**Kick-off: folding mini quadcopter, ready to fly**

We sell toys online under our own brand, and customers keep asking for a quadcopter that goes in a coat pocket. We will build 200,000 a year. Most drone returns are snapped arms, lost blades and packs that arrive dead, so this one has to survive the parcel and the first week with a ten-year-old.

What it must do:
- Hover on one 3.7 V lithium pack for 0.13 h (about 8 minutes), drawing 7.8 W on average, and hold its height hands-off. Full-throttle thrust must be at least 1.3 times its weight.
- Weigh no more than 45 g in flight.
- Fit within 150 x 150 x 40 mm ready to fly with blade protection on, and within 90 x 80 x 40 mm folded with it off. Nothing may fold up by itself in flight.
- Survive a 1 m fall onto a tiled floor.
- Let a child swap packs without tools and only the right way round. Spare packs will ride in pockets with keys and coins.
- Recharge within an hour in an ordinary room from a 5 V, 500 mA port, through the micro-USB B lead we already supply.
- Work with our existing 2.4 GHz transmitter, including its emergency stop.
- Carry no camera, but look like our camera models from the front.

It is for indoor use and calm days outside. EN IEC 62115 applies to the toy and UN 38.3 to the pack.

Cost aim: 8 USD ex works for the aircraft, without transmitter or lead.

We have a board line, presses, a machine shop, moulding with our own toolroom, die cutting, ultrasonic welding, painting and hand assembly. Regular suppliers cover motors, cells, connectors, castings, extrusions, springs, turned parts and fasteners.

---

Two requirements pull against each other. Eight minutes on a small cell wants large, slow propellers, and a pocket wants none. I start with the propellers.

**Eight minutes from one cell**

0.13 h at 7.8 W is 1.01 Wh. A 702030 pouch cell (20 x 30 x 7 mm, 280 mAh, 6.8 g) holds 0.28 x 3.7 = 1.04 Wh, so it just covers the flight. A larger cell would add mass that the rotors must then lift.

What folds decides the propeller's size. With fixed arms, and propellers kept clear of the hull so as not to blow on it, the 80 mm limit would have to hold two of them beside a hull about 25 mm wide. That leaves 27 mm each. Ideal hover power rises as the inverse of diameter, so against 41 mm propellers it would take half as much power again and land after about five minutes. The arms therefore fold, and I use 41 mm propellers. The rotor axes stand 72 mm apart across and 68 mm along, which leaves 27 mm between the closest tips.

I size each rotor to lift 9 g, 36 g in all. I estimate 26,000 rpm and 0.36 mN·m for that, or 0.36 x 10⁻³ x 2,723 rad/s = 0.98 W at the shaft. Four take 3.9 W, and flight board and lamps 0.3 W, so motors and switches must be 52 % efficient to stay at 7.8 W. Full throttle is about 14 g per rotor at 32,000 rpm and 0.54 mN·m.

Brushless motors would last longer, but each needs a three-phase bridge of six transistors, 24 in all. A brushed coreless motor needs one transistor and a diode. At 8 USD that settles it: four 6 x 15 mm motors with 0.8 mm shafts, propellers pressed straight on, no gears. They are rated at 0.4 mN·m and allow 0.8 mN·m at peak, so hover is inside the rating and full throttle is for bursts. The controller limits each motor to 1.3 A, about 0.65 mN·m, and stops all four if one stays there for 0.3 s. Four at the limit draw 5.2 A; the 25C cell gives 7 A. At the motors' own peak of 1.6 A they would draw 6.4 A, too close to 7 A for the pack's trip to fit between.

The propellers are moulded in PA6, which fills thin blades. They are 0.9 mm thick at the root and 0.4 mm at the tip. In one colour, spares of the two hands could be mixed up, so the clockwise ones are near black and the anticlockwise ones grey. A spare takes the colour of the propeller diagonally opposite.

**Arms that stay open**

An arm could fold upward about a level axis, but then thrust and every hard landing push straight against whatever holds it open. With an upright axis, thrust and the upward push of a landing go into the hinge, and in steady flight the catch sees only the motor's reaction, at most 0.65 mN·m. I choose upright hinges at x ±23.5, y ±25.4 mm, with the rotor 15.2 mm out and 120° of travel. The front arms fold back and the rear arms forward along the flanks.

Each hinge is a fork made of one lug from each hull shell. Half of a 3.2 mm post grows from each lug, and a 1.4 x 7 mm screw from below joins the halves. Four screws thus close the hull and make all four hinges, with no metal pins to buy.

The catch is part of the arm. A strip of the barrel's wall, 0.95 mm thick and 7.7 mm high, is cut free as a curved finger with a tooth. Reckoned as a straight strip about 7.8 mm long and pushed in by 0.4 mm, it presses with 3 x 2,300 x 0.55 x 0.4 / 7.8³ = 3.2 N. On a 45° ramp at 4.8 mm radius that is about 15 mN·m, over twenty times the motor's reaction.

Arms and shells are ABS, moulded with walls of about 0.9 mm. The lower shell needs slides for the nose ports and for the cooling slots in each flank; the upper shell and the arms draw straight. Under each motor a foot cap snaps over three barbs. It is PP, because its loops stretch by about 5 % as they go on, more than ABS should take.

**Blade protection**

Four separate rings would mean more pieces and more mass. One rail per side, held on two feet, does the work with two identical mouldings. The price is that a rail ties two arms together, so it comes off before folding. Each guard is PP, with slit collars that spring over small nibs on the feet. The rail runs 6.3 mm outside the blade tips. Horns curve round the corners and reach 13 mm ahead of the blades, so a flat wall meets plastic first.

**A pack that lives in a pocket**

A bare pouch on a plug is cheapest, but a child can pinch it or plug it in halfway. I put the cell in an ABS case welded all round, which slides in from the tail. Its end cap is the aircraft's tail. Two ribs on the lid stop it at the mouth if it is upside down, and a tongue in the floor latches it.

The three gold pads lie about 1 mm below the lid's top face, each in a lane 3.2 mm wide, so a coin rests on the ribs between them. Three gilt bronze leaves under the flight board reach into the lanes.

The charger sits in the pack, so a spare can charge while the other flies. It takes 0.42 A, inside the port's 500 mA. The same board cuts off on overcharge, deep discharge and anything over 6.2 A, and a thermistor stops the charge at 45 °C. I allow the trip 10 % either way, 5.6 to 6.8 A. That is above the 5.3 A that motors and flight board can draw, and below the cell's 7 A. It is read across a 1 % resistor, because the switching transistors' own resistance drifts as they warm.

The belly is open under the closed pack. That 19.4 x 45.5 mm window in a 0.9 mm floor saves about 0.8 g.

**Board, leads and assembly**

The flight board lies above the pack. It carries the inertial sensor near the middle, a barometer under open-cell foam for height hold, the radio, and a touch switch under the top panel. The transmitter's emergency stop turns off all four motor transistors. A smoked blind lens and two lamp slots make the camera-like nose.

Two 0.5 mm leads per motor rise through a duct in the foot cap, run inside the beam, pass under the barrel and round the post, and climb behind the battery guides to a keyed plug.

Lens and board go into the lower shell first. Each arm, with motor and foot cap already on, drops over its half post and is plugged in from above. The upper shell with its staked panel closes everything, and the four screws go in from below. Pack, propellers and guards follow. For a motor change, the pack, guard, propeller, four screws, upper shell, arm and its foot cap come off.

**Where it stands against the brief**

- Ready to fly: 134 x 136 x 33 mm against 150 x 150 x 40. Met as drawn; the finger bars must stay inside that.
- Folded: 77 x 70 x 33 mm, measured over the propeller tips, against 90 x 80 x 40. Met, if the propellers are first turned lengthwise by hand.
- Mass: I budgeted 32 g, but the hull and pack came out heavier and I now estimate 37 g. Inside 45 g; to be weighed.
- Thrust: 4 x 14 / 37 = 1.5 times weight against 1.3. To be tested with the finger bars on.
- Hover time and power: 0.28 Ah / 2.1 A = 0.133 h at 7.8 W, with the cell run flat and no reserve. That holds at 36 g. At 37 g the power rises by (37 / 36)^1.5, or 4 %, to 8.1 W, and the time falls to 0.128 h. Both narrowly missed on paper; about 1 g has to come off the hull or pack, plus enough to make up for the mass and drag of the guards' finger bars. Even then the time passes only barely, on estimated rotor power and the cell's full rated charge. What it really gives at 2.1 A has to come from its maker, and the hover must be flown and timed.
- Arms stay open: about 15 mN·m against 0.65. Met when new. The finger is always loaded in the open position and ABS creeps, so the hold after a summer in a hot car needs a test.
- 1 m fall: 0.037 x 9.81 x 1 = 0.36 J, perhaps all on one foot. To be tested.
- Lost blades: only a press fit on the 0.8 mm shaft holds each propeller. Not shown; its grip has to be worked out and pull-tested.
- Packs arriving dead: switched off, aircraft and pack draw about 10 µA, or 88 of 280 mAh a year. Not shown until the charge at dispatch, the storage time and the switched output's current are set.
- Blade protection: a flat wall meets plastic first, but a finger still reaches the blades. Not met until the guards have their finger bars, and then to be tested.
- Pack swap without tools, one way round: met by the latch and ribs. Upside down, the pack is 10.9 mm high over its ribs, and the mouth 10.0 mm at its sides.
- Keys and coins: a coin can't bridge the pads, but two keys on a ring could reach two lanes, and then only the 6.2 A cut-off protects the cell. The protection board must keep the pads dead until it recognises the aircraft; how, and at what standby current, has to be worked out. Not met until then, and then to be tested.
- Recharge: 280 / 420 = 40 minutes at full current, plus the taper at the end. To be tested against the hour. I expect the charge to pause in rooms above about 30 °C. Whether those count as ordinary must be asked of the buyer; if so, the charger has to run cooler.
- Port and lead: 0.42 A from a 500 mA port, through a micro-USB B socket rated at 1.8 A. Met.
- Transmitter and emergency stop: provided for; to be tested.
- Height hold, flight indoors and on calm days outside, EN IEC 62115 and UN 38.3: to be tested.
- Camera-like front: provided for by the lens and lamp slots; the buyer has yet to compare it with the camera models.
- Cost and 200,000 a year: not costed. Parts, labour and mould cavities have to be worked out before release. Brushed motors, four screws that double as hinge screws, and one guard for both sides serve it; the guard's upper half adds a moulding.

Other trade-offs: the guards leave the blades open to a finger from above and below, and between the horns at nose and tail. They must get bars that keep a child's fingers out on all these sides and leave the pack's way out free. Bars over the blades can't pass the propellers from below, so each guard needs an upper half that goes on from above; mass and drag have to be worked out.

The model that follows doesn't have these changes yet. To do next, all three before its release:

1. Redraw the guards against fingers.
2. Design the pack's switched output.
3. Take the mass off and work out the hover again.

design.py (build123d, millimetres) builds the pieces and their assembly, and ends with product, the parts list, where each made piece names the folder of its shop programs. Its other words: bodies: what moves as one, the first standing still; joins: how the copies of a body hold; joints: a tree, each at 0 in the pose drawn; after: joints that move first; holds_by: the pair that keeps a setting, or hand, or load; lifted: off the floor for this move; flexible: thin and springy; stops: copies that meet at the end of a range; followers: pushed along until they touch; cables: drawn only; order: each copy with the way it comes from, and how far; show: about six seconds of the product at work; set: formed after fitting; comes_out: pulls right out; limbs: a latch, tab or flap that bends as part of its piece; yearly: how many are made in a year; spec: the ratings, loads, sizes and flows of such a product; drives: what moves each axis; balances: it walks, flies, swims or balances. Part 1 of 2:

FILE: design.py
"""Palm-sized folding quadcopter. The nose points to -y, the aircraft's left side to +x, and the feet stand on z = 0."""
import functools
import math

from build123d import *


# ---- all mouldings
WALL = 0.9
DRAFT = 1.0
RIB_DRAFT = 0.6
SEAT_BAND = 2.8  # the length of a seat that has no draft
FROM_BELOW = (Align.CENTER, Align.CENTER, Align.MIN)

# ---- axes
HINGE_X, HINGE_Y = 23.5, 25.4
ARM_REACH = 15.2
ARM_ANGLE = 34.5
FOLD = 120
ROTOR_X = HINGE_X + ARM_REACH * math.cos(math.radians(ARM_ANGLE))
ROTOR_Y = HINGE_Y + ARM_REACH * math.sin(math.radians(ARM_ANGLE))
# corner: side (x), end (y), angle at which its propeller stands
CORNERS = {"front left": (1, -1, 62), "rear right": (-1, 1, 53), "front right": (-1, -1, -40), "rear left": (1, 1, -51)}
STOWED = {-1: 25, 1: 17}  # by end: the angle of a folded arm's propeller to the flank, so that the two nest

# ---- hull
NOSE_Y, TAIL_Y = -37.4, 31.2
SEAM_Z = 17.8
CHINE_Z, CHINE_IN = 13.4, 0.35
BELLY_Z = 8.5
BELT_LEAN = 5.5
LEDGE = 0.9
# y, half widths at the belly and the seam, then (x, z) of the canopy's knee, its shoulder and the panel's edge
STATIONS = [
    (-38, 9.3, 11.5, (10.3, 18.6), (9.2, 19.9), (4.6, 21.6)),
    (-28, 11.6, 13.8, (12.5, 21.8), (11.1, 24.6), (6.5, 27.0)),
    (-18, 12.8, 15.7, (14.3, 23.4), (12.7, 28.1), (8.2, 30.2)),
    (-8, 13.3, 17.1, (15.6, 24.5), (13.6, 30.1), (9.5, 31.7)),
    (2, 13.5, 18.0, (16.4, 25.4), (14.2, 30.8), (10.5, 32.2)),
    (12, 13.5, 18.4, (16.8, 25.9), (14.3, 30.6), (11.1, 32.1)),
    (22, 13.3, 18.4, (16.7, 25.6), (14.1, 29.5), (11.5, 31.4)),
    (32, 12.8, 18.1, (16.2, 24.5), (13.7, 27.3), (11.6, 30.0)),
]
# (y, z) of the ledge that runs round the canopy, dips to the rear lugs and rises to the tail's rim
LEDGE_NOSE = [(-38, 20.9), (-36.2, 21.1)]
LEDGE_RUN = [(-31.4, 22.3), (-23, 22.7), (-10, 24.4), (0, 25.5), (12, 26.4)]
LEDGE_TAIL = [(16.5, 22.2), (20, 22.2), (27.5, 26.3), (30.1, 27.3)]
RIM_Z = 29.3
MOUTH_W, MOUTH_TOP = 17.0, 26.0
# facets: a point, the bearing of the outward normal from +x, and its rise above the level
NOSE_CORNER, TAIL_CORNER = (5.6, NOSE_Y, SEAM_Z), (14.9, TAIL_Y, SEAM_Z)
CHEEK_BEARING, HAUNCH_BEARING = -52, 18
NOSE_LEAN = 15
BROW = ((5.0, -36.1, 21.0), -90, 28)
RIM_CHAMFER = ((11.3, TAIL_Y, RIM_Z), 0, 50)
BELT_FACETS = [(NOSE_CORNER, -90, 3), (NOSE_CORNER, CHEEK_BEARING, 3), (TAIL_CORNER, HAUNCH_BEARING, 10), (TAIL_CORNER, 90, DRAFT), RIM_CHAMFER]
CANOPY_FACETS = [BROW, (BROW[0], CHEEK_BEARING, 22), ((5.0, -36.6, SEAM_Z), -90, 0), ((5.0, -36.9, SEAM_Z), CHEEK_BEARING, 0), ((14.1, TAIL_Y, SEAM_Z), HAUNCH_BEARING, 10), ((0, 30.6, SEAM_Z), 90, DRAFT), ((0, 23.2, 31.4), 90, 71)]
TUB_FACETS = [(NOSE_CORNER, -90, -NOSE_LEAN), (NOSE_CORNER, CHEEK_BEARING, -13), (TAIL_CORNER, HAUNCH_BEARING, -3), (TAIL_CORNER, 90, -DRAFT),
              ((0, -35.6, 11.0), -90, -68), ((5.0, -36.5, 13.3), CHEEK_BEARING, -50)]  # the chin
GILLS, GILL_PITCH, GILL_Y, GILL_Z = 6, 3.0, -0.5, 15.4
GILL_W, GILL_H, GILL_SLANT, GILL_X = 1.3, 2.8, 1.4, 15.2
LAMP_SLOT_X, LAMP_SLOT_Z, LAMP_SLOT_W, LAMP_SLOT_H = 8.8, 15.4, 4.4, 1.3
CHEEK_W, CHEEK_H, CHEEK_DEPTH = 5.8, 3.0, 0.25  # the sunk panel round each lamp slot
LENS_D, LENS_Z, LENS_FACE_Y, PORT_Y = 5.2, 14.4, -36.7, -30.0
LENS_DOME_D, LENS_DOME_H, LENS_WALL = 3.6, 0.4, 1.1
LENS_EARS_W, LENS_EARS_H = 7.6, 3.0
KEEPER_W, KEEPER_Y, KEEPER_Z = 1.2, (-35.4, -33.5), (23.0, 16.0)

# ---- top panel
PANEL_FRONT = [(4.9, -36.4)]
PANEL_EDGE = [(5.2, -34.6), *((x, y) for y, *_, (x, _) in STATIONS[1:-2]), (11.5, 23.2)]
PANEL_REAR = [(10.7, 29.2), (10.1, 29.9)]
PANEL_TAIL = [(20, 11.5, 32.4), (32, 11.5, 28.2)]  # y, x and z of the rear facet's edge
PANEL_FOOT_Z = 21.3
CROWN_R = 180
PANEL_T, PANEL_GAP = 1.05, 0.2
SEAT_W, SEAT_GAP, SEAT_ENDS = 0.8, 0.05, (-33.0, 29.4)
STAKES = [(-20, 27.4), (1, 30.2), (22, 29.5)]  # y, and z of the head's seat
STAKE_D, STAKE_HEAD_D, STAKE_HEAD_H, STAKE_PAD_D, STAKE_BAR = 1.5, 2.8, 0.5, 3.8, 1.6

# ---- hinges; angles are measured from the open arm, toward the fold
LUG_R, NECK_W, NECK_L = 6.0, 9.6, 16.0
LUG_BOTTOM, LUG_TOP = 10.8, 21.8
LUG_EDGE = 0.3
TRACK_R, TRACK_WALL, TRACK_START, TRACK_END = 4.8, 1.0, -115, -170
EASE_R, EASE_DEPTH, EASE_ANGLE = 4.65, 5.0, -35  # the shallow hollow in which the folded arm's tooth rests
POST_D, POST_SPLIT_Z, PIVOT_PLAY, SLEEVE_R = 3.2, 16.6, 0.15, 2.62
COLLAR_D, COLLAR_Z = 5.0, 13.5
BARREL_R, BARREL_WALL, BARREL_BOTTOM, BARREL_TOP = 4.6, 0.95, 13.05, 20.75
BARREL_ROOF = 1.3
FINGER_ROOT, FINGER_PIVOT, FINGER_TIP, BARREL_OPEN = -55, -82, -174, -225
TOOTH_ANGLE, TOOTH_TIP, TOOTH_R, TOOTH_TOP = -163, 5.2, 0.25, 16.8
TOOTH_FLANK, TOOTH_BACK, TOOTH_PRELOAD = 45, 20, 0.4  # the free tooth of the open arm is drawn so far into its ramp
ARM_TURN = 48  # an arm's beam in its own coordinates, which lays the finger along x
SCREW_D, SCREW_L, PIVOT_SCREW_L, SCREW_HEAD_D, SCREW_HEAD_H = 1.4, 4, 7, 2.7, 1.16
PILOT_D, CLEAR_D, COUNTERBORE_D, COUNTERBORE_H = 1.1, 1.6, 3.1, 1.8

# ---- arms and pods
BEAM_W, BEAM_BOTTOM, BEAM_TOP, BEAM_R = 6.0, 12.8, 19.0, 2.2
POD_SEAM_Z, POD_D = 14.0, 8.1
MOTOR_D, MOTOR_L, MOTOR_TOP = 6.0, 15.0, 23.0  # 0615 coreless motor
SHAFT_D, SHAFT_OUT = 0.8, 5.0
MOTOR_PLAY, LAND_GRIP, LAND_ANGLE, RELIEF_R = 0.15, 0.09, 22, 3.13
GRIP = 0.04
WINDOW_W, WINDOW_Z = 3.0, 20.4
CAGE_RING_D, CAGE_RING_T, CAGE_HOLE_D = 5.2, 1.2, 2.4
LOOP_ANGLES = (0, 90, -90)
LOOP_W, LOOP_T, LOOP_TOP, LOOP_GAP = 4.0, 1.0, 18.9, 0.05
BARB_W, BARB_OUT, BARB_Z, BARB_H, BARB_PLAY = 1.5, 0.5, 17.6, 1.6, 0.15
DUCT_W, DUCT_R, DUCT_Z, DUCT_WALL = 1.6, 4.6, 7.0, 0.8
NIB_ANGLES, NIB_W, NIB_OUT = (45, -45), 1.4, 0.3
FOOT_D, FOOT_H = 2.2, 3.4
CONE = [(2.4, 3.7), (3.4, 6.9)]
COVER_START = 6.2

# ---- propellers
PROP_D, PROP_PITCH = 41.0, 22.0
HUB_D, HUB_BOTTOM, HUB_TOP, HUB_VENT_D = 3.8, 24.7, 28.8, 0.45
BLADE_Z = 26.5
CAMBER_R = 21.0  # the radius of the sections' mean line
BLADE_EDGE = 0.4  # across the rounded trailing edge, the least that fills
# radius, half chord and thickness
BLADE = [(1.0, 1.2, 0.9), (4.0, 2.1, 0.7), (7.0, 2.9, 0.65), (10.0, 3.4, 0.6), (13.0, 3.6, 0.55), (16.0, 3.45, 0.55), (18.0, 3.0, 0.5), (19.4, 2.4, 0.5), (20.1, 1.7, 0.45), (PROP_D / 2, 0.9, 0.4)]

# ---- guards
RING_WALL, RING_BOTTOM, RING_TOP = 0.8, 8.0, 12.7
RING_SLIT, RING_GRIP = 1.2, 0.2  # the free collar is so much smaller than the foot
RAIL_X, RAIL_W, RAIL_Z, RAIL_T = 62.8, 3.8, 27.3, 0.9
RAIL_RIB_W, RAIL_RIB_H = 0.9, 1.2
NODE_Y = 48.5
HORN_OUTER = [(66.5, 51.0), (62.2, 60.5), (54.0, 67.8)]
HORN_INNER = [(62.8, 50.0), (59.2, 58.3), (52.3, 66.0)]
HORN_TIP = (52.5, 67.5)
STRUT_ANGLE, STRUT_ROOT_W, STRUT_NODE_W, STRUT_BAR, STRUT_T = 26.5, 9.0, 4.0, 1.3, 1.3
STRUT_SLOT_END, STRUT_END = 26.2, 31.5
STRUT_RISE = [(5.6, RING_TOP), (17.0, 18.0), (28.6, RAIL_Z)]  # radius from the motor, height
TAB_L, TAB_TOP_L, TAB_T, TAB_TOP, TAB_BOTTOM, TAB_OUT = 6.6, 3.6, 1.1, 33.2, 25.2, 0.5

# ---- battery module
CELL_W, CELL_L, CELL_H, CELL_Y = 20.0, 30.0, 7.0, 2.8  # 702030 pouch
CELL_FRONT, CELL_REAR = CELL_Y - CELL_L / 2, CELL_Y + CELL_L / 2
CELL_TAB_X, CELL_TAB_W, CELL_TAB_L, CELL_TAB_T = 7.4, 2.0, 4.4, 0.15
CASE_W, CASE_FRONT, CASE_BOTTOM, CASE_SPLIT = 22.4, -25.2, 9.5, 18.3
CASE_TOP = CASE_SPLIT + WALL
CASE_CORNER, CASE_LEAD_IN = 1.0, 0.4
KEY_X, KEY_L, KEY_H = 7.8, 6.0, 1.2  # two ribs on the lid, which stop the pack at the mouth if it is upside down
SPIGOTS_Y, SPIGOT_L, SPIGOT_H = (-8.0, 29.5), 3.0, 0.8
DIRECTOR_W, DIRECTOR_H = 0.5, 0.35
CAP_Y, CAP_END, CAP_END_R = TAIL_Y + 0.05, 39.7, 50
CAP_FLANK, CAP_STEP = ((14.9, CAP_Y, CASE_SPLIT), 22), (11.4, 37.5)  # the bulged middle of the tail stands on a step at each corner
CAP_ROOF = [((0, CAP_Y, 29.1), 90, 62), ((11.3, CAP_Y, 29.1), 32, 47)]
CAP_CHINE = [((14.6, CAP_Y, CHINE_Z), 20, -28), ((0, 37.5, CASE_BOTTOM), 90, -35)]
NUBS_X, NUB_W, NUB_L, NUB_H = (5.3, 8.5), 2.0, 1.6, 0.5
TONGUE_W, TONGUE_T, TONGUE_ROOT, TONGUE_END, SLOT = 13.0, 1.3, 19.2, 35.6, 1.0
LATCH_Y, LATCH_L, LATCH_H, LATCH_PLAY, LATCH_STOP_Z = 29.0, 2.8, 0.8, 0.3, 12.5
PCM_W, PCM_L, PCM_T, PCM_CORNER, PCM_PLAY = 20.2, 11.0, 0.6, 0.6, 0.1
PCM_Y, PCM_TOP = CASE_FRONT + WALL + PCM_PLAY + PCM_L / 2, CASE_SPLIT - 0.15  # the board lies clear of the lid, and of the weld's force
LANE_W, LANE_END, LANE_RAMP = 3.2, -16.6, 0.4
USB_W, USB_H, USB_L, USB_PLUG_W, USB_PLUG_H, USB_DEPTH = 7.5, 2.45, 5.0, 6.9, 1.85, 3.5  # micro-USB B
USB_FLANGE, USB_FLANGE_L, USB_OVERHANG = 0.25, 0.6, 0.68  # Molex 47346-0001: the mouth is flared, and stands so far past the board's edge
PCM_NOTCH_W, PCM_NOTCH_R = USB_W + 2 * USB_FLANGE + 0.5, 0.5
CHARGE_LAMP_X, CHARGE_LAMP_D = 8.15, 1.2
PAD_W, PAD_L, PAD_T, PAD_GAP = 10.0, 18.0, 1.2, 0.9
BUFFER_W, BUFFER_H = 19.0, 6.2

# ---- battery bay
BAY_PLAY, GUIDE_T, GUIDE_END = 0.2, 1.1, 23.0
BAY_X, BAY_TOP = CASE_W / 2 + BAY_PLAY, CASE_TOP + BAY_PLAY
LIP_Y, LIP_L, LIP_X, LIP_RAMP = 12.5, 4.0, 9.6, 0.8
CLIP_Y, CLIP_L, CLIP_SLOT, CLIP_Z, CLIP_TOP = 19.0, 3.2, 1.0, 21.4, 22.8
BELLY_WINDOW_W, BELLY_WINDOW_Y, BELLY_WINDOW_R = 19.4, (-23.5, 22.0), 3.0

# ---- flight board and what stands on it
BOARD_T, BOARD_Z = 0.8, 21.0
BOARD_W, BOARD_FRONT, BOARD_REAR, BOARD_NOSE_W, BOARD_SHOULDER_Y, BOARD_R = 24.8, -31.0, 16.0, 12.0, -14.6, 1.0
BOARD_SCREW_X, BOARD_SCREW_Y, BOSS_D = 3.5, -27.0, 3.0
PEG_X, PEG_Y, PEG_D = 10.4, LIP_Y, 1.3
HOLDER_X, HOLDER_Y, HOLDER_D, HOLDER_ROOT = 11.6, 10.6, 1.5, 30.9
LEAD_D, LEAD_HOLE_D = 0.5, 0.7
SOCKETS = {-1: (9.3, -11.3), 1: (5.9, 12.7)}  # by end; their mouths face that end
SOCKET_W, SOCKET_H, SOCKET_MOUTH, SOCKET_BACK, SOCKET_PITCH = 4.2, 1.55, 2.5, 2.0, 1.2  # Molex Pico-EZmate, two ways, mated from above
PLUG_W, PLUG_L, PLUG_H, PLUG_NECK = 3.2, 3.4, 1.2, 2.2
ANTENNA_PAD = (0.0, -27.6)
CONTACTS_X, CONTACT_Y = (-4.6, 0, 4.6), -9.0
CONTACT_T, CONTACT_W, CONTACT_R, CONTACT_PRELOAD = 0.2, 2.4, 0.8, 5
CONTACT_FOOT, CONTACT_SLOPE, CONTACT_TOE, CONTACT_TOE_ANGLE = 3.0, 18, 1.4, 50
TANG_W, TANG_R, TANG_L, TANG_HOLE_D = 0.8, 0.6, 0.5, 1.3
TOUCH_AT, TOUCH_D, TOUCH_WIRE, TOUCH_TOP, TOUCH_PRELOAD = (0.0, 12.0), 3.0, 0.2, 31.2, 2.5
BARO_AT, FOAM_W, FOAM_T, FOAM_R = (-9.0, 0.8), 6.4, 2.0, 1.0
FRAME_T, FRAME_WINDOW = 1.5, 3.4


# ---------------------------------------------------------------- helpers
def polar(r, angle):
    return r * math.cos(math.radians(angle)), r * math.sin(math.radians(angle))


def both_sides(half):
    """A closed outline from its +x half."""
    return [*half, *((-x, v) for x, v in reversed(half))]


def inset(half, by):
    """The +x half of a convex section, listed from the bottom up, moved inward."""
    ring, out = [Vector(*p) for p in both_sides(half)], []
    for k in range(len(half)):
        a, b = ((q - p).normalized() for p, q in ((ring[k - 1], ring[k]), (ring[k], ring[k + 1])))
        p = ring[k] + Vector(-a.Y - b.Y, a.X + b.X) * (by / (1 + a.dot(b)))
        out.append((p.X, p.Y))
    return out


def hull(sections):
    """A smooth loft along y through (y, half section)."""
    return Solid.make_loft([Wire.make_polygon([(x, y, z) for x, z in both_sides(half)]) for y, half in sections])


def faceted(solid, facets, by=0.0):
    """Cuts each facet, and its mirror image, off the solid, `by` further in."""
    for (x, y, z), bearing, rise in facets:
        nx, ny = polar(math.cos(math.radians(rise)), bearing)
        for side in (1, -1) if abs(bearing) != 90 else (1,):
            normal = Vector(side * nx, ny, math.sin(math.radians(rise)))
            solid = solid.split(Plane(Vector(side * x, y, z) - normal * by, z_dir=normal), keep=Keep.BOTTOM)
    return solid


def between(solid, z0, z1):
    return solid.split(Plane.XY.offset(z0), keep=Keep.TOP).split(Plane.XY.offset(z1), keep=Keep.BOTTOM)


def pin(d, z0, z1, at=(0, 0), draft=RIB_DRAFT):
    """A round boss or core pin of diameter d at z0, which narrows toward z1."""
    base, h = Plane((*at, z0), z_dir=(0, 0, z1 - z0)), abs(z1 - z0)
    return Solid.make_cone(d / 2, d / 2 - h * math.tan(math.radians(draft)), h, base) if draft else Solid.make_cylinder(d / 2, h, base)


def rib(x0, x1, y0, y1, z0, z1, draft=RIB_DRAFT):
    """A block with that outline at z0, which narrows toward z1."""
    lean = abs(z1 - z0) * math.tan(math.radians(draft))
    (x0, x1), (y0, y1) = sorted((x0, x1)), sorted((y0, y1))
    return Solid.make_loft([Wire.make_polygon([(x0 + e, y0 + e, z), (x1 - e, y0 + e, z), (x1 - e, y1 - e, z), (x0 + e, y1 - e, z)]) for z, e in ((z0, 0), (z1, lean))], ruled=True)


def sector(r0, r1, a0, a1, z0, z1, draft=RIB_DRAFT):
    """A curved wall between two radii and two angles, which narrows from z0 toward z1."""
    lean = abs(z1 - z0) * math.tan(math.radians(draft))
    rims = []
    for z, e in ((z0, 0), (z1, lean)):
        turn = math.degrees(e / r1) * math.copysign(1, a1 - a0)
        inner, outer = ([(*polar(r, a), z) for a in (a0 + turn, (a0 + a1) / 2, a1 - turn)] for r in (r0 + e, r1 - e))
        rims.append(Wire([Edge.make_three_point_arc(*inner), Edge.make_line(inner[2], outer[2]), Edge.make_three_point_arc(*outer[::-1]), Edge.make_line(outer[0], inner[0])]))
    return Solid.make_loft(rims, ruled=True)


def at_hinges(solid):
    """Four copies of what is drawn about one hinge, the open arm along +x and the fold toward +y."""
    front = solid.moved(Location((HINGE_X, -HINGE_Y, 0), (0, 0, -ARM_ANGLE)))
    return [each for one in (front, front.mirror(Plane.XZ)) for each in (one, one.mirror(Plane.YZ))]


# ---------------------------------------------------------------- outer bodies; `by` gives the room inside
@functools.cache
def deck(by=0.0):
    """All that lies under the crowned top, `by` below it."""
    def crown(y, x, z, slope):
        half = 20
        top = z + x * x / (2 * CROWN_R) - by * math.hypot(1, slope)
        edge = top - half * half / (2 * CROWN_R)
        arc = Edge.make_three_point_arc((half, y, edge), (0, y, top), (-half, y, edge))
        return Wire([arc, *Wire.make_polygon([(-half, y, edge), (-half, y, 12), (half, y, 12), (half, y, edge)], close=False).edges()])

    rows = [(y, *edge) for y, *_, edge in STATIONS]
    near = [(rows[max(k - 1, 0)], rows[min(k + 1, len(rows) - 1)]) for k in range(len(rows))]
    top = Solid.make_loft([crown(*row, (b[2] - a[2]) / (b[0] - a[0])) for row, (a, b) in zip(rows, near)])
    (y0, x, z0), (y1, _, z1) = PANEL_TAIL
    slope = (z1 - z0) / (y1 - y0)
    tail = Solid.make_loft([crown(y, x, z0 + slope * (y - y0), slope) for y in (-45, y1 + 2)], ruled=True)
    return faceted((top & tail).solid(), [BROW], by)


@functools.cache
def panel_plan(grow=0.0):
    """The panel's outline as an upright prism."""
    with BuildPart() as plan:
        with BuildSketch(Plane.XY.offset(PANEL_FOOT_Z - grow / 2)):
            with BuildLine():
                front, edge = ([(x + grow, y) for x, y in part] for part in (PANEL_FRONT, PANEL_EDGE))
                rear = [(x + grow, y + grow) for x, y in PANEL_REAR]
                Polyline((0, front[0][1]), *front, edge[0])
                Spline(*edge)
                Polyline(edge[-1], *rear, (0, rear[-1][1]))
                mirror(about=Plane.YZ)
            make_face()
        extrude(amount=14, dir=(0, 0, 1))
    return plan.part


@functools.cache
def canopy(by=0.0):
    sections = []
    for y, _, seam, knee, (sx, sz), (px, pz) in STATIONS:
        ridge = (px - 1.5, pz + 1.5 * (pz - sz) / (sx - px))
        sections.append((y, inset([(seam - LEDGE + 0.25, 14), knee, (sx, sz), ridge], by * 1.03)))
    return faceted(hull(sections), CANOPY_FACETS, by)


@functools.cache
def belt(by=0.0):
    lean = lambda z: (z - SEAM_Z) * math.tan(math.radians(BELT_LEAN)) + by * 1.02
    flanks = hull([(y, [(seam - lean(z), z) for z in (14, 31)]) for y, _, seam, *_ in STATIONS])
    with BuildPart() as side:
        with BuildSketch(Plane.YZ):
            with BuildLine():
                nose, run, tail = ([(y, z - by * 1.1) for y, z in part] for part in (LEDGE_NOSE, LEDGE_RUN, LEDGE_TAIL))
                run[-1], tail[0] = ((y - by * 0.4, z) for y, z in (run[-1], tail[0]))
                rim = [(34, tail[-1][1])] if by else [(tail[-1][0], RIM_Z), (34, RIM_Z - 0.4)]
                Polyline((nose[0][0], 15), *nose, run[0])
                Spline(*run)
                Polyline(run[-1], *tail, *rim, (34, 15), (nose[0][0], 15))
            make_face()
        extrude(amount=25, both=True)
    return (faceted(flanks, BELT_FACETS, by) & side.part).solid()


@functools.cache
def tub(by=0.0):
    top = SEAM_Z + 2
    sections = [(y, inset([(belly, BELLY_Z), (seam - CHINE_IN, CHINE_Z), (seam + CHINE_IN * (top + by - SEAM_Z) / (SEAM_Z - CHINE_Z), top + by)], by)) for y, belly, seam, *_ in STATIONS]
    return faceted(hull(sections), TUB_FACETS, by)


@functools.cache
def lug(face_z, by=0.0, bore=None):
    """Half of a fork, from the seam to its flat face: a round end on a straight neck."""
    way = math.copysign(1, face_z - SEAM_Z)
    with BuildPart() as half:
        with BuildSketch(Plane.XY.offset(SEAM_Z - way * by)):
            Circle(bore or LUG_R - by)
            Rectangle(NECK_L + by, NECK_W - 2 * by, align=(Align.MAX, Align.CENTER))
        extrude(amount=face_z - SEAM_Z, taper=RIB_DRAFT)
        if not by:
            fillet(half.faces().sort_by(Axis.Z)[-1 if way > 0 else 0].edges(), LUG_EDGE)
    return half.part


@functools.cache
def arm_sweep(face_z):
    """The gap in a fork's skirt; its two ends stop the open and the folded arm."""
    way, rims = math.copysign(1, face_z - SEAM_Z), []
    for z in (face_z - way * WALL, SEAM_Z - way):
        half = BEAM_W / 2 + (abs(z - face_z) - (POD_SEAM_Z - LUG_BOTTOM if way < 0 else 0)) * math.tan(math.radians(RIB_DRAFT))
        folded = Vector(*polar(half, FOLD + 90))
        corners = [(0, -half), (8, -half), (8, 8), tuple(folded + Vector(*polar(7.5, FOLD)))[:2], tuple(folded)[:2]]
        rims.append(Wire.make_polygon([(*p, z) for p in corners]))
    return Solid.make_loft(rims, ruled=True)


@functools.cache
def upper_room(by=WALL):
    with BuildPart() as room:
        add(canopy(by))
        add(deck(by), mode=Mode.INTERSECT)
        add(panel_plan(PANEL_GAP + by) - deck(by + PANEL_T + SEAT_GAP), mode=Mode.SUBTRACT)
        add(belt(by))
        add(at_hinges(lug(LUG_TOP, by)))
    return room.part


@functools.cache
def lower_room(by=WALL):
    with BuildPart() as room:
        add(tub(by))
        add(at_hinges(lug(LUG_BOTTOM, by, TRACK_R - 0.2)))
    return room.part


def seat_windows():
    """Openings under the panel, between the bars that take its stakes."""
    ends, edge = sorted([*SEAT_ENDS, *(y for y, _ in STAKES)]), PANEL_EDGE + PANEL_REAR
    edge_at = lambda y: next(xa + (xb - xa) * (y - ya) / (yb - ya) for (xa, ya), (xb, yb) in zip(edge, edge[1:]) if y <= yb) - SEAT_W
    spans = [(a + STAKE_BAR / 2, b - STAKE_BAR / 2) for a, b in zip(ends, ends[1:])]
    return [Solid.extrude(Face(Wire.make_polygon([(x, y, 22) for x, y in both_sides([(edge_at(a), a), (edge_at(b), b)])])), (0, 0, 12)) for a, b in spans]


def bay_mouth(z0, z1, half=BAY_X):
    return rib(-half, half, TAIL_Y - 3, TAIL_Y + 1, z0, z1, -RIB_DRAFT)


def upper_mouth():
    """The tail's wall guides the battery at both sides, and is open between them, behind the end cap."""
    return [bay_mouth(BAY_TOP, SEAM_Z - 1), bay_mouth(MOUTH_TOP, SEAM_Z - 1, MOUTH_W / 2)]


def post(root_z):
    """One half of a pivot post, with a lead-in at its end."""
    with BuildPart() as half:
        add(pin(POST_D, root_z, POST_SPLIT_Z))
        chamfer(half.edges().filter_by_position(Axis.Z, POST_SPLIT_Z, POST_SPLIT_Z), 0.25)
    return half.part


# ---------------------------------------------------------------- body
def make_upper_shell():
    with BuildPart() as shell:
        add(between(canopy(), SEAM_Z, 40))
        add(between(belt(), SEAM_Z, 40))
        add(at_hinges(lug(LUG_TOP)))
        add(upper_room(), mode=Mode.SUBTRACT)
        add(at_hinges(arm_sweep(LUG_TOP)), mode=Mode.SUBTRACT)
        add(upper_mouth(), mode=Mode.SUBTRACT)
        # a rib that wedges the lens against the nose, and two posts that hold the flight board down against its contacts
        add(rib(-KEEPER_W / 2, KEEPER_W / 2, *KEEPER_Y, *KEEPER_Z).split(lens_seat().offset(LENS_WALL + 0.02), keep=Keep.TOP))
        add([pin(HOLDER_D, HOLDER_ROOT, BOARD_Z + BOARD_T, (side * HOLDER_X, HOLDER_Y)) for side in (1, -1)])
        # the panel's seat, and the pads on which its stakes are headed
        add(seat_windows(), mode=Mode.SUBTRACT)
        add([pin(STAKE_PAD_D, z + 1.7, z, (0, y), 0) for y, z in STAKES])
        add(panel_plan(PANEL_GAP) - deck(PANEL_T + SEAT_GAP), mode=Mode.SUBTRACT)
        add([pin(STAKE_D + 0.3, z - 1, z + 4, (0, y), 0) for y, z in STAKES], mode=Mode.SUBTRACT)
        # the upper ends of the pivot posts, which enter the arms' bores and take the screws
        add(at_hinges(post(LUG_TOP - WALL + 0.2) - pin(PILOT_D, POST_SPLIT_Z, LUG_TOP - WALL, draft=0)))
    return shell.part


def gills(side):
    with BuildPart() as slots:
        with BuildSketch(Plane.YZ.offset(side * GILL_X)):
            with Locations((GILL_Y, GILL_Z)), GridLocations(GILL_PITCH, 0, GILLS, 1):
                Polygon(*((a * GILL_W / 2 + b * GILL_SLANT / 2, b * GILL_H / 2) for a, b in ((-1, -1), (1, -1), (1, 1), (-1, 1))), align=None)
        extrude(amount=side * 4)
    return slots.part


def nose_ports():
    with BuildPart() as ports:
        with BuildSketch(Plane.XZ.offset(-PORT_Y)):
            with Locations((0, LENS_Z)):
                Circle(LENS_D / 2)
            with Locations((LAMP_SLOT_X, LAMP_SLOT_Z), (-LAMP_SLOT_X, LAMP_SLOT_Z)):
                RectangleRounded(LAMP_SLOT_W, LAMP_SLOT_H, 0.4)
        extrude(amount=9)
    return ports.part


def cheek_panels():
    with BuildPart() as panels:
        with BuildSketch(Plane.XZ.offset(-PORT_Y)):
            with Locations((LAMP_SLOT_X, LAMP_SLOT_Z), (-LAMP_SLOT_X, LAMP_SLOT_Z)):
                RectangleRounded(CHEEK_W, CHEEK_H, 0.4)
        extrude(amount=9)
        add(faceted(tub(), TUB_FACETS[1:2], CHEEK_DEPTH), mode=Mode.SUBTRACT)
    return panels.part


def belly_window(z0, z1):
    """The belly is open under the battery's closed floor, which slides on its two edges."""
    front, rear = BELLY_WINDOW_Y
    with BuildPart() as window:
        with BuildSketch(Plane.XY.offset(z0)):
            with Locations((0, (front + rear) / 2)):
                RectangleRounded(BELLY_WINDOW_W, rear - front, BELLY_WINDOW_R)
        extrude(amount=z1 - z0)
    return window.part


def lip_windows():
    """Notches in the belly's edge: the steel that forms the bay's lips and their ramps passes through them."""
    windows = []
    for side in (1, -1):
        for y in (LIP_Y, -LIP_Y):
            steel = rib(side * (LIP_X - 0.15), side * (BAY_X + 0.14), y - LIP_L / 2 - 0.15, y + LIP_L / 2 + 0.15, BELLY_Z - 1, BAY_TOP + LIP_RAMP)
            ramp = Plane((0, y, BAY_TOP), z_dir=(0, -LIP_RAMP, LIP_L / 2))
            windows.append(between(steel, 0, BAY_TOP) + steel.split(ramp, keep=Keep.BOTTOM))
    return windows


def fork_room(grow=0.0):
    """The gap for the arm, and the detent's way: one bore through skirt and track, a hollow at its folded end and a ramp at its open one."""
    top, floor = SEAM_Z + 0.2, LUG_BOTTOM + WALL - grow
    ramp = rib(-1.5, grow, -1.5, 1.5, top, floor).moved(Location((*polar(TOOTH_TIP - TOOTH_PRELOAD, TOOTH_ANGLE), 0), (0, 0, TOOTH_ANGLE + TOOTH_FLANK)))
    return arm_sweep(LUG_BOTTOM).fuse(pin(2 * (TRACK_R + grow), top, floor), pin(2 * (EASE_R + grow), top, floor, polar(EASE_DEPTH - EASE_R, EASE_ANGLE)), ramp)


def screw_seat(grow=0.0):
    """The counterbore under a fork, and the way up through its post."""
    seat = LUG_BOTTOM + COUNTERBORE_H
    return pin(COUNTERBORE_D + 2 * grow, LUG_BOTTOM - 1, seat + grow, draft=DRAFT) + pin(CLEAR_D + 2 * grow, seat, POST_SPLIT_Z)


def bay_fittings():
    """One side of the battery bay: two guides, which also fence the motor leads off, and the flight board's rests, peg and screw boss."""
    floor, root = BELLY_Z + WALL - 0.2, BAY_X - 0.1
    with BuildPart() as fittings:
        # a guide rises to a fork that holds a motor's two leads
        with BuildSketch(Plane.YZ.offset(root)):
            start, near, far, slot = LIP_Y - LIP_L / 2, CLIP_Y - CLIP_L / 2, CLIP_Y + CLIP_L / 2, CLIP_SLOT / 2
            Polygon((start, floor), (GUIDE_END, floor), (GUIDE_END - 0.1, CHINE_Z + 1), (far + 0.4, BAY_TOP), (far, CLIP_TOP), (CLIP_Y + slot + 0.1, CLIP_TOP), (CLIP_Y + slot, CLIP_Z),
                    (CLIP_Y - slot, CLIP_Z), (CLIP_Y - slot - 0.1, CLIP_TOP), (near, CLIP_TOP), (near - 0.4, BAY_TOP), (start + 0.11, BAY_TOP), align=None)
            mirror(about=Plane.YZ)
        extrude(amount=GUIDE_T)
        add(rib(root, root + GUIDE_T, -30, 30, floor, CLIP_TOP, 0.55), mode=Mode.INTERSECT)
        for end in (1, -1):
            add(rib(LIP_X, BAY_X + WALL - 0.02, end * (start + 0.12), end * (LIP_Y + LIP_L / 2 - 0.1), BAY_TOP, BOARD_Z))
            # a rib ties the guide to the flank, and stands up inside the upper shell to locate it
            tie = rib(BAY_X + 0.5, 19, end * LIP_Y - GUIDE_T / 2, end * LIP_Y + GUIDE_T / 2, floor, BAY_TOP - 0.4)
            if end > 0:  # where the hull is wide, it is cut down between the two
                tie -= rib(BAY_X + 1.4, BAY_X + 4.6, 0, GUIDE_END, BAY_TOP, CHINE_Z)
            add([(tie & tub(WALL / 2)).split(Plane.XY.offset(SEAM_Z - 0.05), keep=Keep.BOTTOM), tie & between(belt(WALL + 0.08), SEAM_Z - 0.05, 30)])
        add(pin(PEG_D, BOARD_Z, BOARD_Z + BOARD_T + 0.5, (PEG_X, PEG_Y), 3))
        add(pin(BOSS_D + 0.1, floor, BOARD_Z, (BOARD_SCREW_X, BOARD_SCREW_Y)))
        add(pin(PILOT_D, BOARD_Z, BOARD_Z - 6, (BOARD_SCREW_X, BOARD_SCREW_Y), 0), mode=Mode.SUBTRACT)
    return fittings.part


def make_lower_shell():
    floor, fork_floor = BELLY_Z + WALL, LUG_BOTTOM + WALL - 0.2
    with BuildPart() as shell:
        add([between(tub(), 0, SEAM_Z), *at_hinges(lug(LUG_BOTTOM))])
        add(lower_room(), mode=Mode.SUBTRACT)
        # in each fork the detent's track runs on from the skirt
        track, bay = sector(TRACK_R - 0.3, TRACK_R + TRACK_WALL, TRACK_START, TRACK_END, fork_floor, TOOTH_TOP + 0.3), bay_fittings()
        add([*at_hinges(track), bay, bay.mirror(Plane.YZ)])
        add(at_hinges(fork_room()), mode=Mode.SUBTRACT)
        # a collar carries each arm, and a post locates it as soon as it is put on
        add(at_hinges(pin(COLLAR_D, fork_floor, COLLAR_Z) + post(COLLAR_Z)))
        # screw seats, the bay's mouth, gills, ports, and the window in which the battery's latch catches
        latch_window = rib(-TONGUE_W / 2 - 0.3, TONGUE_W / 2 + 0.3, LATCH_Y - LATCH_L - 0.4, LATCH_Y + LATCH_PLAY, BELLY_Z - 1, floor + 0.5, 0)
        add([*at_hinges(screw_seat()), bay_mouth(floor, SEAM_Z + 1), gills(1), gills(-1), nose_ports(), cheek_panels(), *lip_windows(),
             belly_window(BELLY_Z - 1, floor + 0.5), latch_window], mode=Mode.SUBTRACT)
    return shell.part


def make_top_panel(staked=True):
    with BuildPart() as panel:
        add(deck())
        add(deck(PANEL_T), mode=Mode.SUBTRACT)
        add(panel_plan(), mode=Mode.INTERSECT)
        # the flat on which the touch spring bears
        add(pin(TOUCH_D + 1, TOUCH_TOP + 0.7, TOUCH_TOP, TOUCH_AT, 0))
        for y, z in STAKES:
            head_d, head_h = (STAKE_HEAD_D, STAKE_HEAD_H) if staked else (STAKE_D, STAKE_HEAD_H * (STAKE_HEAD_D / STAKE_D) ** 2)
            add([pin(STAKE_D, z + 1.9, z, (0, y), 0), pin(head_d, z, z - head_h, (0, y), 0)])
    return panel.part


def lens_seat():
    """The inner face of the nose, looking inward."""
    inward = Vector(0, *polar(1, NOSE_LEAN))
    return Plane(Vector(0, NOSE_Y, SEAM_Z) + inward * WALL, x_dir=(1, 0, 0), z_dir=inward)


def make_nose_lens():
    seat = lens_seat()
    with BuildPart() as lens:
        with BuildSketch(Plane.XY.offset(LENS_Z)):
            with BuildLine():
                r, dome = (LENS_D + GRIP) / 2, LENS_DOME_D / 2
                Polyline((dome, LENS_FACE_Y + 0.3), (dome + 0.2, LENS_FACE_Y), (r - 0.3, LENS_FACE_Y), (r, LENS_FACE_Y + 0.3), (r, -32), (r - LENS_WALL, -32),
                         (r - LENS_WALL - 0.1, LENS_FACE_Y + 1.3), (0, LENS_FACE_Y + 1.3), (0, LENS_FACE_Y + 0.3 - LENS_DOME_H))
                TangentArc((0, LENS_FACE_Y + 0.3 - LENS_DOME_H), (dome, LENS_FACE_Y + 0.3), tangent=(1, 0))
            make_face()
        revolve(axis=Axis((0, 0, LENS_Z), (0, 1, 0)))
        # two ears that lie against the inside of the nose
        with BuildPart(mode=Mode.PRIVATE) as ears:
            with BuildSketch(Plane.XZ.offset(-PORT_Y)):
                with Locations((0, LENS_Z)):
                    RectangleRounded(LENS_EARS_W, LENS_EARS_H, 0.6)
                    Circle(r - 0.4, mode=Mode.SUBTRACT)
            extrude(amount=8)
            split(bisect_by=seat, keep=Keep.TOP)
        add(ears.part)
        split(bisect_by=seat.offset(LENS_WALL), keep=Keep.BOTTOM)
    return lens.part


# ---------------------------------------------------------------- arms
def barbs(grow=0.0):
    """The ramps on the pod over which the foot cap's loops snap."""
    with BuildPart() as ramp:
        with BuildSketch(Plane.XZ):
            r = POD_D / 2
            Polygon((r - 0.4, BARB_Z), (r - 0.4, BARB_Z - BARB_H), (r - 0.15, BARB_Z - BARB_H), (r + BARB_OUT, BARB_Z - 0.4), (r + BARB_OUT, BARB_Z), align=None)
        extrude(amount=BARB_W / 2 + grow, both=True)
    return [ramp.part.moved(Location((ARM_REACH, 0, 0), (0, 0, angle))) for angle in LOOP_ANGLES]


def cage_windows():
    window = rib(CAGE_RING_D / 2, POD_D, -WINDOW_W / 2, WINDOW_W / 2, WINDOW_Z, HUB_TOP, -RIB_DRAFT)
    return [window.moved(Location((ARM_REACH, 0, 0), (0, 0, angle))) for angle in range(45, 360, 90)]


def beam(by=0.0):
    """The arm's upper half, which is open below."""
    with BuildPart() as bar:
        with BuildSketch(Plane.YZ) as section:
            with Locations((0, POD_SEAM_Z - 2 * by)):
                Trapezoid(BEAM_W - 2 * by, BEAM_TOP - POD_SEAM_Z + by, 90 - RIB_DRAFT, align=(Align.CENTER, Align.MIN))
            fillet(section.vertices().group_by(Axis.Y)[-1], BEAM_R - by)
        extrude(amount=ARM_REACH)
    return bar.part


def barrel_opening(grow=0):
    """The gap in the barrel's wall that frees the finger's tip."""
    return sector(SLEEVE_R + 0.04, BARREL_R + 1, FINGER_TIP + grow, BARREL_OPEN - grow, BARREL_BOTTOM - 0.2, BARREL_TOP + 0.2)


def tooth():
    """A steep flank holds the open arm on its stop; the back is shallow, so that it unfolds freely; the lower end is a lead-in."""
    with BuildSketch() as outline:
        flank, back = (math.tan(math.radians(angle)) for angle in (TOOTH_FLANK, TOOTH_BACK))
        Polygon((TOOTH_TIP, 0), (TOOTH_TIP - 0.8 * flank, 0.8), (TOOTH_TIP - 0.9, -1.2), (TOOTH_TIP - 1.2 * back, -1.2), align=None)
        fillet(outline.vertices().sort_by(Axis.X)[-1], TOOTH_R)
    rims = [outline.wire().moved(Location((-inward, 0, z))) for inward, z in ((0.5, BARREL_BOTTOM + 0.05), (0, POD_SEAM_Z), (0.05, TOOTH_TOP))]
    return Solid.make_loft(rims, ruled=True).rotate(Axis.Z, TOOTH_ANGLE)


@functools.cache
def arm():
    """Barrel, beam and motor cage, along +x from the hinge."""
    pod, roof, cup = (ARM_REACH, 0), BARREL_TOP - BARREL_ROOF, BARREL_R - BARREL_WALL
    with BuildPart() as piece:
        add([pin(2 * BARREL_R, POD_SEAM_Z, BARREL_TOP), pin(2 * BARREL_R, POD_SEAM_Z, BARREL_BOTTOM), beam(), pin(POD_D + 0.04, POD_SEAM_Z, MOTOR_TOP + CAGE_RING_T, pod)])
        # the barrel is a cup round a sleeve; the leads pass from the beam's channel under its rim
        add(pin(2 * cup, BARREL_BOTTOM, roof), mode=Mode.SUBTRACT)
        add(beam(WALL) - pin(POD_D + 0.15, BEAM_TOP, BARREL_BOTTOM - 1, pod, DRAFT), mode=Mode.SUBTRACT)
        add(rib(ARM_REACH - DUCT_R, ARM_REACH, -DUCT_W / 2, DUCT_W / 2, POD_SEAM_Z - 1, POD_SEAM_Z + 2.4), mode=Mode.SUBTRACT)
        add(pin(2 * SLEEVE_R, roof + 0.2, COLLAR_Z + 0.05))
        with BuildSketch(Plane.XZ):
            # the bore narrows to its middle as the two halves of the post do, so the play is even
            r = (POST_D + PIVOT_PLAY) / 2
            Polygon((0, COLLAR_Z), (r + 0.25, COLLAR_Z), (r, COLLAR_Z + 0.25), (r - 0.04, POST_SPLIT_Z), (r, BARREL_TOP - 0.3), (r + 0.3, BARREL_TOP), (0, BARREL_TOP), align=None)
        revolve(axis=Axis.Z, mode=Mode.SUBTRACT)
        # the detent: a curved finger, cut free of the barrel's roof, with a tooth near its tip
        add(sector(SLEEVE_R + 0.02, cup - 0.075, FINGER_ROOT, FINGER_TIP - 5, roof - 0.2, BARREL_TOP + 0.2, DRAFT), mode=Mode.SUBTRACT)
        add(tooth())
        add(barrel_opening(), mode=Mode.SUBTRACT)
        # the cage: a seat with a lead-in that grips the motor on four lands, four windows, and a ring on the posts between them
        with BuildSketch(Plane.XZ):
            seat = (MOTOR_D - LAND_GRIP) / 2
            outline = [(0, POD_SEAM_Z), (seat + 0.28, POD_SEAM_Z), (seat + 0.08, POD_SEAM_Z + 0.3), (seat, MOTOR_TOP - SEAT_BAND), (seat, MOTOR_TOP),
                       (CAGE_HOLE_D / 2, MOTOR_TOP), (CAGE_HOLE_D / 2, HUB_TOP), (0, HUB_TOP)]
            Polygon(*((ARM_REACH + r, z) for r, z in outline), align=None)
        revolve(axis=Axis((*pod, 0), (0, 0, 1)), mode=Mode.SUBTRACT)
        relief = sector(seat - 0.3, RELIEF_R, LAND_ANGLE / 2, 90 - LAND_ANGLE / 2, POD_SEAM_Z, MOTOR_TOP)
        add([relief.moved(Location((*pod, 0), (0, 0, angle))) for angle in range(0, 360, 90)], mode=Mode.SUBTRACT)
        add(cage_windows(), mode=Mode.SUBTRACT)
        add(barbs())
    return piece.part


def make_arm_a():
    """Front left and rear right: folds anticlockwise."""
    with BuildPart() as piece:
        add(arm(), rotation=(0, 0, ARM_TURN))
    return piece.part


def make_arm_b():
    """Front right and rear left: folds clockwise."""
    with BuildPart() as piece:
        add(make_arm_a())
        mirror(about=Plane.XZ, mode=Mode.REPLACE)
    return piece.part


def loop_windows():
    half, r = BARB_W / 2 + BARB_PLAY, POD_D / 2 + LOOP_GAP
    window = rib(r - 0.05, r + 2, -half - 0.04, half + 0.04, BEAM_BOTTOM - 0.5, BARB_Z + BARB_PLAY)
    return [window.rotate(Axis.Z, angle) for angle in LOOP_ANGLES]


def duct(grow, top, bottom):
    """The way for the leads on the pod's inner side, or what lies `grow` round it."""
    return rib(-DUCT_R - grow, 0, -DUCT_W / 2 - grow, DUCT_W / 2 + grow, top, bottom)


def cover_channel(grow=0.0):
    return rib(COVER_START - ARM_REACH + 0.8 - grow, -POD_D / 2, WALL - BEAM_W / 2 - grow, BEAM_W / 2 - WALL + grow, POD_SEAM_Z + 0.1, BEAM_BOTTOM + 0.8 - grow)

def make_foot_cap():
    """Closes the pod and the beam from below; the hinge lies toward -x."""
    r, seat, bore = POD_D / 2, MOTOR_TOP - MOTOR_L - MOTOR_PLAY, (MOTOR_D - GRIP) / 2
    with BuildPart() as cap:
        with BuildSketch(Plane.XZ):
            with BuildLine():
                tip = FOOT_D / 2 - 0.1
                RadiusArc((0, 0), (tip, tip), -tip)
                Polyline((tip, tip), (FOOT_D / 2, FOOT_H), *CONE, (r - 0.08, RING_BOTTOM - 0.8), (r, RING_TOP - SEAT_BAND), (r, RING_TOP), (r + 0.02, POD_SEAM_Z), (0, POD_SEAM_Z), (0, 0))
            make_face()
        revolve(axis=Axis.Z)
        # the beam's cover and the duct for the leads
        with BuildSketch(Plane.YZ) as cover:
            with Locations((0, POD_SEAM_Z)):
                Rectangle(BEAM_W - 0.1, POD_SEAM_Z - BEAM_BOTTOM, align=(Align.CENTER, Align.MAX))
            fillet(cover.vertices().group_by(Axis.Y)[0], 0.9)
        extrude(amount=COVER_START - ARM_REACH)
        add(duct(DUCT_WALL, BEAM_BOTTOM + 0.1, DUCT_Z - WALL))
        # two nibs with a ramp each way, over which the guard's collar springs
        with BuildPart(mode=Mode.PRIVATE) as nib:
            with BuildSketch(Plane.XZ):
                z = RING_BOTTOM - 0.1
                Polygon((r - 1, z - 1.4), (r - 0.2, z - 1.3), (r + NIB_OUT, z - 0.5), (r + NIB_OUT, z - 0.35), (r - 0.12, z + 0.05), (r - 0.5, z - 0.4), align=None)
            extrude(amount=NIB_W / 2, both=True)
        add([nib.part.rotate(Axis.Z, angle) for angle in NIB_ANGLES])
        # three loops
        with BuildPart(mode=Mode.PRIVATE) as loop:
            with BuildSketch(Plane.YZ.offset(r + LOOP_GAP)) as outline:
                with Locations((0, BEAM_BOTTOM)):
                    Trapezoid(LOOP_W, LOOP_TOP - BEAM_BOTTOM, 90 - RIB_DRAFT, align=(Align.CENTER, Align.MIN))
                fillet(outline.vertices().group_by(Axis.Y)[-1], 0.8)
            extrude(amount=LOOP_T)
            add(rib(r + LOOP_GAP, r + LOOP_GAP + LOOP_T, -3, 3, BEAM_BOTTOM, LOOP_TOP), mode=Mode.INTERSECT)
            add(rib(r - 0.7, r + 0.3, -LOOP_W / 2 + 0.03, LOOP_W / 2 - 0.03, BEAM_BOTTOM, POD_SEAM_Z, 0))
        add([loop.part.rotate(Axis.Z, angle) for angle in LOOP_ANGLES])
        add(loop_windows(), mode=Mode.SUBTRACT)
        # the motor's socket, which the duct splits so that it springs on the can's lower end, and the room under it
        with BuildSketch(Plane.XZ):
            floor = FOOT_H + WALL
            Polygon((0, floor), (CONE[0][0] - 0.6, floor), (CONE[1][0] - 0.7, seat), (bore, seat), (bore, seat + 1.5), (bore + 0.2, seat + 2), (bore + 0.27, POD_SEAM_Z), (0, POD_SEAM_Z), align=None)
        revolve(axis=Axis.Z, mode=Mode.SUBTRACT)
        add([duct(0, POD_SEAM_Z + 0.1, DUCT_Z), cover_channel()], mode=Mode.SUBTRACT)
    return cap.part


def make_motor_stator():
    """Steel can, the sleeve with two sintered bushes, the tubular magnet on it, and the brush cap."""
    r, top, bush = MOTOR_D / 2, MOTOR_L, SHAFT_D / 2 + 0.02
    with BuildPart() as stator:
        with BuildSketch(Plane.XZ):
            Polygon((0, 0), (r, 0), (r, top - 0.3), (r - 0.3, top), (1.1, top), (1.1, top + 0.6), (bush, top + 0.6), (bush, top - 1), (0.6, top - 1), (0.6, 5.2), (bush, 5.2), (bush, 4.0),
                    (2.1, 4.0), (2.1, top - 1.6), (1.0, top - 1.6), (1.0, top - 0.5), (r - 0.3, top - 0.5), (r - 0.3, 2.4), (0.9, 2.4), (0.9, 0.9), (0, 0.9), align=None)
        revolve(axis=Axis.Z)
    return stator.part


def make_motor_rotor():
    """Shaft, commutator, hub and ironless cup winding."""
    r, top = SHAFT_D / 2, MOTOR_L + SHAFT_OUT
    with BuildPart() as rotor:
        with BuildSketch(Plane.XZ):
            Polygon((0, 1.0), (0.7, 1.0), (0.7, 2.8), (2.55, 2.8), (2.55, MOTOR_L - 1.8), (2.25, MOTOR_L - 1.8), (2.25, 3.6), (r, 3.6), (r, top - 0.1), (r - 0.1, top), (0, top), align=None)
        revolve(axis=Axis.Z)
    return rotor.part


def blade_slope(x):
    return PROP_PITCH / (2 * math.pi * math.hypot(x, HUB_D))


def blade_mean(x, y):
    """The height of the twisted, cambered mean surface of a blade along +x, its leading edge toward +y."""
    return BLADE_Z + blade_slope(x) * y - y * y / (2 * CAMBER_R)


def aerofoil(x, half, thick):
    """A NACA four-digit section: a round nose, thickest at a third of the chord, tapering to a rounded trailing edge."""
    def point(u, side):
        y = half - u * (2 * half - BLADE_EDGE / 2)
        t = thick * (1.4845 * math.sqrt(u) - 0.63 * u - 1.758 * u ** 2 + 1.4215 * u ** 3 - 0.518 * u ** 4) + BLADE_EDGE / 2 * u ** 2
        return x, y, blade_mean(x, y) + side * t * math.hypot(1, blade_slope(x))

    steps = [k / 8 for k in range(9)]
    back, face = (Edge.make_spline([point(s * s, side) for s in steps], parameters=steps) for side in (1, -1))
    return Wire([back, Edge.make_three_point_arc(point(1, 1), (x, -half, blade_mean(x, -half)), point(1, -1)), face])


def make_propeller_ccw():
    with BuildPart() as prop:
        add(Solid.make_loft([aerofoil(*row) for row in BLADE]))
        add(prop.part, rotation=(0, 0, 180))
        with BuildSketch(Plane.XZ) as hub:
            Polygon((0, HUB_BOTTOM), (HUB_D / 2 - 0.05, HUB_BOTTOM), (HUB_D / 2, BLADE_Z), (HUB_D / 2 - 0.05, HUB_TOP), (0, HUB_TOP), align=None)
            fillet(hub.vertices().group_by(Axis.Y)[-1].sort_by(Axis.X)[-1], 0.7)
        revolve(axis=Axis.Z)
        # the bore's shoulder stops on the shaft's end, so that the hub clears the cage
        with BuildSketch(Plane.XZ):
            bore, end, vent = (SHAFT_D - GRIP) / 2, MOTOR_TOP + SHAFT_OUT, HUB_VENT_D / 2
            Polygon((0, HUB_BOTTOM), (bore + 0.3, HUB_BOTTOM), (bore, HUB_BOTTOM + 0.3), (bore, end), (vent, end), (vent, HUB_TOP), (0, HUB_TOP), align=None)
        revolve(axis=Axis.Z, mode=Mode.SUBTRACT)
    return prop.part


def make_propeller_cw():
    with BuildPart() as prop:
        add(make_propeller_ccw())
        mirror(about=Plane.XZ, mode=Mode.REPLACE)
    return prop.part


# ---------------------------------------------------------------- guards
def strut_bowl(above, below):
    """The dished sheet round the motor that a strut is cut from."""
    with BuildPart() as bowl:
        with BuildSketch(Plane.XZ):
            with BuildLine():
                up, down = [(r, z + above) for r, z in STRUT_RISE], [(r + 0.4 * below, z - below) for r, z in STRUT_RISE]
                ThreePointArc(*up)
                ThreePointArc(*down)
                Polyline(up[0], (0, up[0][1]), (0, down[0][1]), down[0])
                Polyline(up[2], (STRUT_END + 2, up[2][1]), (STRUT_END + 2, down[2][1]), down[2])
            make_face()
        revolve(axis=Axis.Z)
    return bowl.part.moved(Location((ROTOR_X, ROTOR_Y, 0), (0, 0, 180)))


def make_guard():
    pod = Location((ROTOR_X, ROTOR_Y, 0))
    rail_out, rail_bottom = RAIL_X + RAIL_W, RAIL_Z - RAIL_T
    with BuildPart() as guard:
        # a strut: two bars that rise from the collar to the node
        with BuildSketch(Plane.XY.offset(RING_BOTTOM) * pod * Rot(0, 0, STRUT_ANGLE)):
            half = lambda x: STRUT_ROOT_W / 2 + (STRUT_NODE_W - STRUT_ROOT_W) / 2 * x / STRUT_END
            Polygon((0, -half(0)), (STRUT_END, -half(STRUT_END)), (STRUT_END, half(STRUT_END)), (0, half(0)), align=None)
            with BuildSketch(mode=Mode.SUBTRACT) as slot:
                start = POD_D / 2 + RING_WALL + 0.6
                Polygon(*((x, side * (half(x) - STRUT_BAR)) for x, side in ((start, -1), (STRUT_SLOT_END, -1), (STRUT_SLOT_END, 1), (start, 1))), align=None)
                fillet(slot.vertices(), 1.0)
        extrude(amount=20)
        add(strut_bowl(0, STRUT_T), mode=Mode.INTERSECT)
        # half of the rail with its horn, the rib along their outer edge, and the bumper tab
        with BuildSketch(Plane.XY.offset(rail_bottom)):
            with BuildLine():
                Polyline(HORN_INNER[0], (RAIL_X, 0), (rail_out, 0), HORN_OUTER[0])
                ThreePointArc(*HORN_OUTER)
                ThreePointArc(HORN_OUTER[2], HORN_TIP, HORN_INNER[2])
                ThreePointArc(*HORN_INNER)
            make_face()
        extrude(amount=RAIL_T, dir=(0, 0, 1))
        with BuildSketch(Plane.XY.offset(RAIL_Z)):
            with BuildLine():
                back = [(x - dx, y - dy) for (x, y), (dx, dy) in zip(HORN_OUTER, (polar(RAIL_RIB_W, a) for a in (0, 32, 50)))]
                Polyline(back[0], (rail_out - RAIL_RIB_W, 0), (rail_out, 0), HORN_OUTER[0])
                ThreePointArc(*HORN_OUTER)
                Line(HORN_OUTER[2], back[2])
                ThreePointArc(*back)
            make_face()
        extrude(amount=RAIL_RIB_H, dir=(0, 0, 1))
        with BuildPart(mode=Mode.PRIVATE) as tab:
            with BuildSketch(Plane.YZ.offset(rail_out + TAB_OUT)) as outline:
                with Locations((NODE_Y, 0)):
                    Polygon(*both_sides([(TAB_L / 2 - 1, TAB_BOTTOM), (TAB_L / 2, rail_bottom), (TAB_L / 2 - 0.2, RAIL_Z + 2.5), (TAB_TOP_L / 2, TAB_TOP)]), align=None)
                fillet(outline.vertices().group_by(Axis.Y)[-1], 1.0)
            extrude(amount=-TAB_T)
            add(rib(rail_out + TAB_OUT - TAB_T - 0.03, rail_out + TAB_OUT + 0.03, 40, 60, TAB_BOTTOM, TAB_TOP, DRAFT), mode=Mode.INTERSECT)
        add(tab.part)
        # the collar, slit through the loop round the foot cap's duct, so that it springs open over the nibs
        with BuildSketch(Plane.XY.offset(RING_TOP) * pod * Rot(0, 0, ARM_ANGLE)):
            Circle(POD_D / 2 + RING_WALL)
            RectangleRounded(DUCT_R + DUCT_WALL + RING_WALL + 0.1, DUCT_W + 2 * (DUCT_WALL + RING_WALL + 0.1), 0.8, align=(Align.MAX, Align.CENTER))
        extrude(amount=RING_BOTTOM - RING_TOP, taper=DRAFT)
        add(collar_bore(), mode=Mode.SUBTRACT)
        mirror(about=Plane.XZ)
    return guard.part


def collar_bore(grow=0.0):
    with BuildPart() as bore:
        with BuildSketch(Plane.XZ):
            r = (POD_D - RING_GRIP) / 2 + grow
            Polygon((0, RING_BOTTOM), (r - 0.06, RING_BOTTOM), (r, RING_TOP - SEAT_BAND), (r, RING_TOP - 0.5), (r + 0.25, RING_TOP), (0, RING_TOP), align=None)
        revolve(axis=Axis.Z)
        add(duct(DUCT_WALL + 0.1 + grow, RING_TOP, RING_BOTTOM))
        add(rib(-POD_D, 0, -RING_SLIT / 2, RING_SLIT / 2, RING_TOP, RING_BOTTOM))
    return bore.part.moved(Location((ROTOR_X, ROTOR_Y, 0), (0, 0, ARM_ANGLE)))


# ---------------------------------------------------------------- battery module
@functools.cache
def end_cap(way, by=0.0):
    """The tail, above (1) or below (-1) the case's split."""
    z0, z1 = (CASE_SPLIT - way * by, CASE_SPLIT + 12 if way > 0 else CASE_BOTTOM + by)
    lean = 9 if way > 0 else 4
    start = z1 if way < 0 else z0
    radius = lambda z: CAP_END_R - by - (z - CASE_SPLIT) * way * math.tan(math.radians(lean))
    cone = Solid.make_cone(radius(start), radius(z0 + z1 - start), abs(z1 - z0), Plane((0, CAP_END - CAP_END_R, start))).rotate(Axis((0, CAP_END - CAP_END_R, 0), (0, 0, 1)), -90)
    cap = faceted(cone, [((0, CAP_Y, CASE_SPLIT), -90, way * RIB_DRAFT), (*CAP_FLANK, way * lean), *(CAP_ROOF if way > 0 else CAP_CHINE)], by)
    if by:
        return faceted(cap, [((*CAP_STEP, CASE_SPLIT), 45, way * lean * math.sqrt(2))], by)
    return cap.cut(*(rib(side * CAP_STEP[0], side * 20, CAP_STEP[1], 45, z0, z1, -lean) for side in (1, -1)))


def case_body(z0, z1, rear, by=0.0):
    """The part of the case that lies in the bay; the nose's upright corners lead it in."""
    half = CASE_W / 2 - by
    return faceted(rib(-half, half, CASE_FRONT + by, rear, z0, z1), [((CASE_W / 2 - CASE_CORNER, CASE_FRONT, CASE_SPLIT), -45, math.copysign(RIB_DRAFT, z1 - z0))], by)


@functools.cache
def tray_room(by=WALL):
    with BuildPart() as room:
        add(case_body(CASE_SPLIT + 0.5, CASE_BOTTOM + by, CAP_Y + 2, by))
        add(end_cap(-1, by))
    return room.part
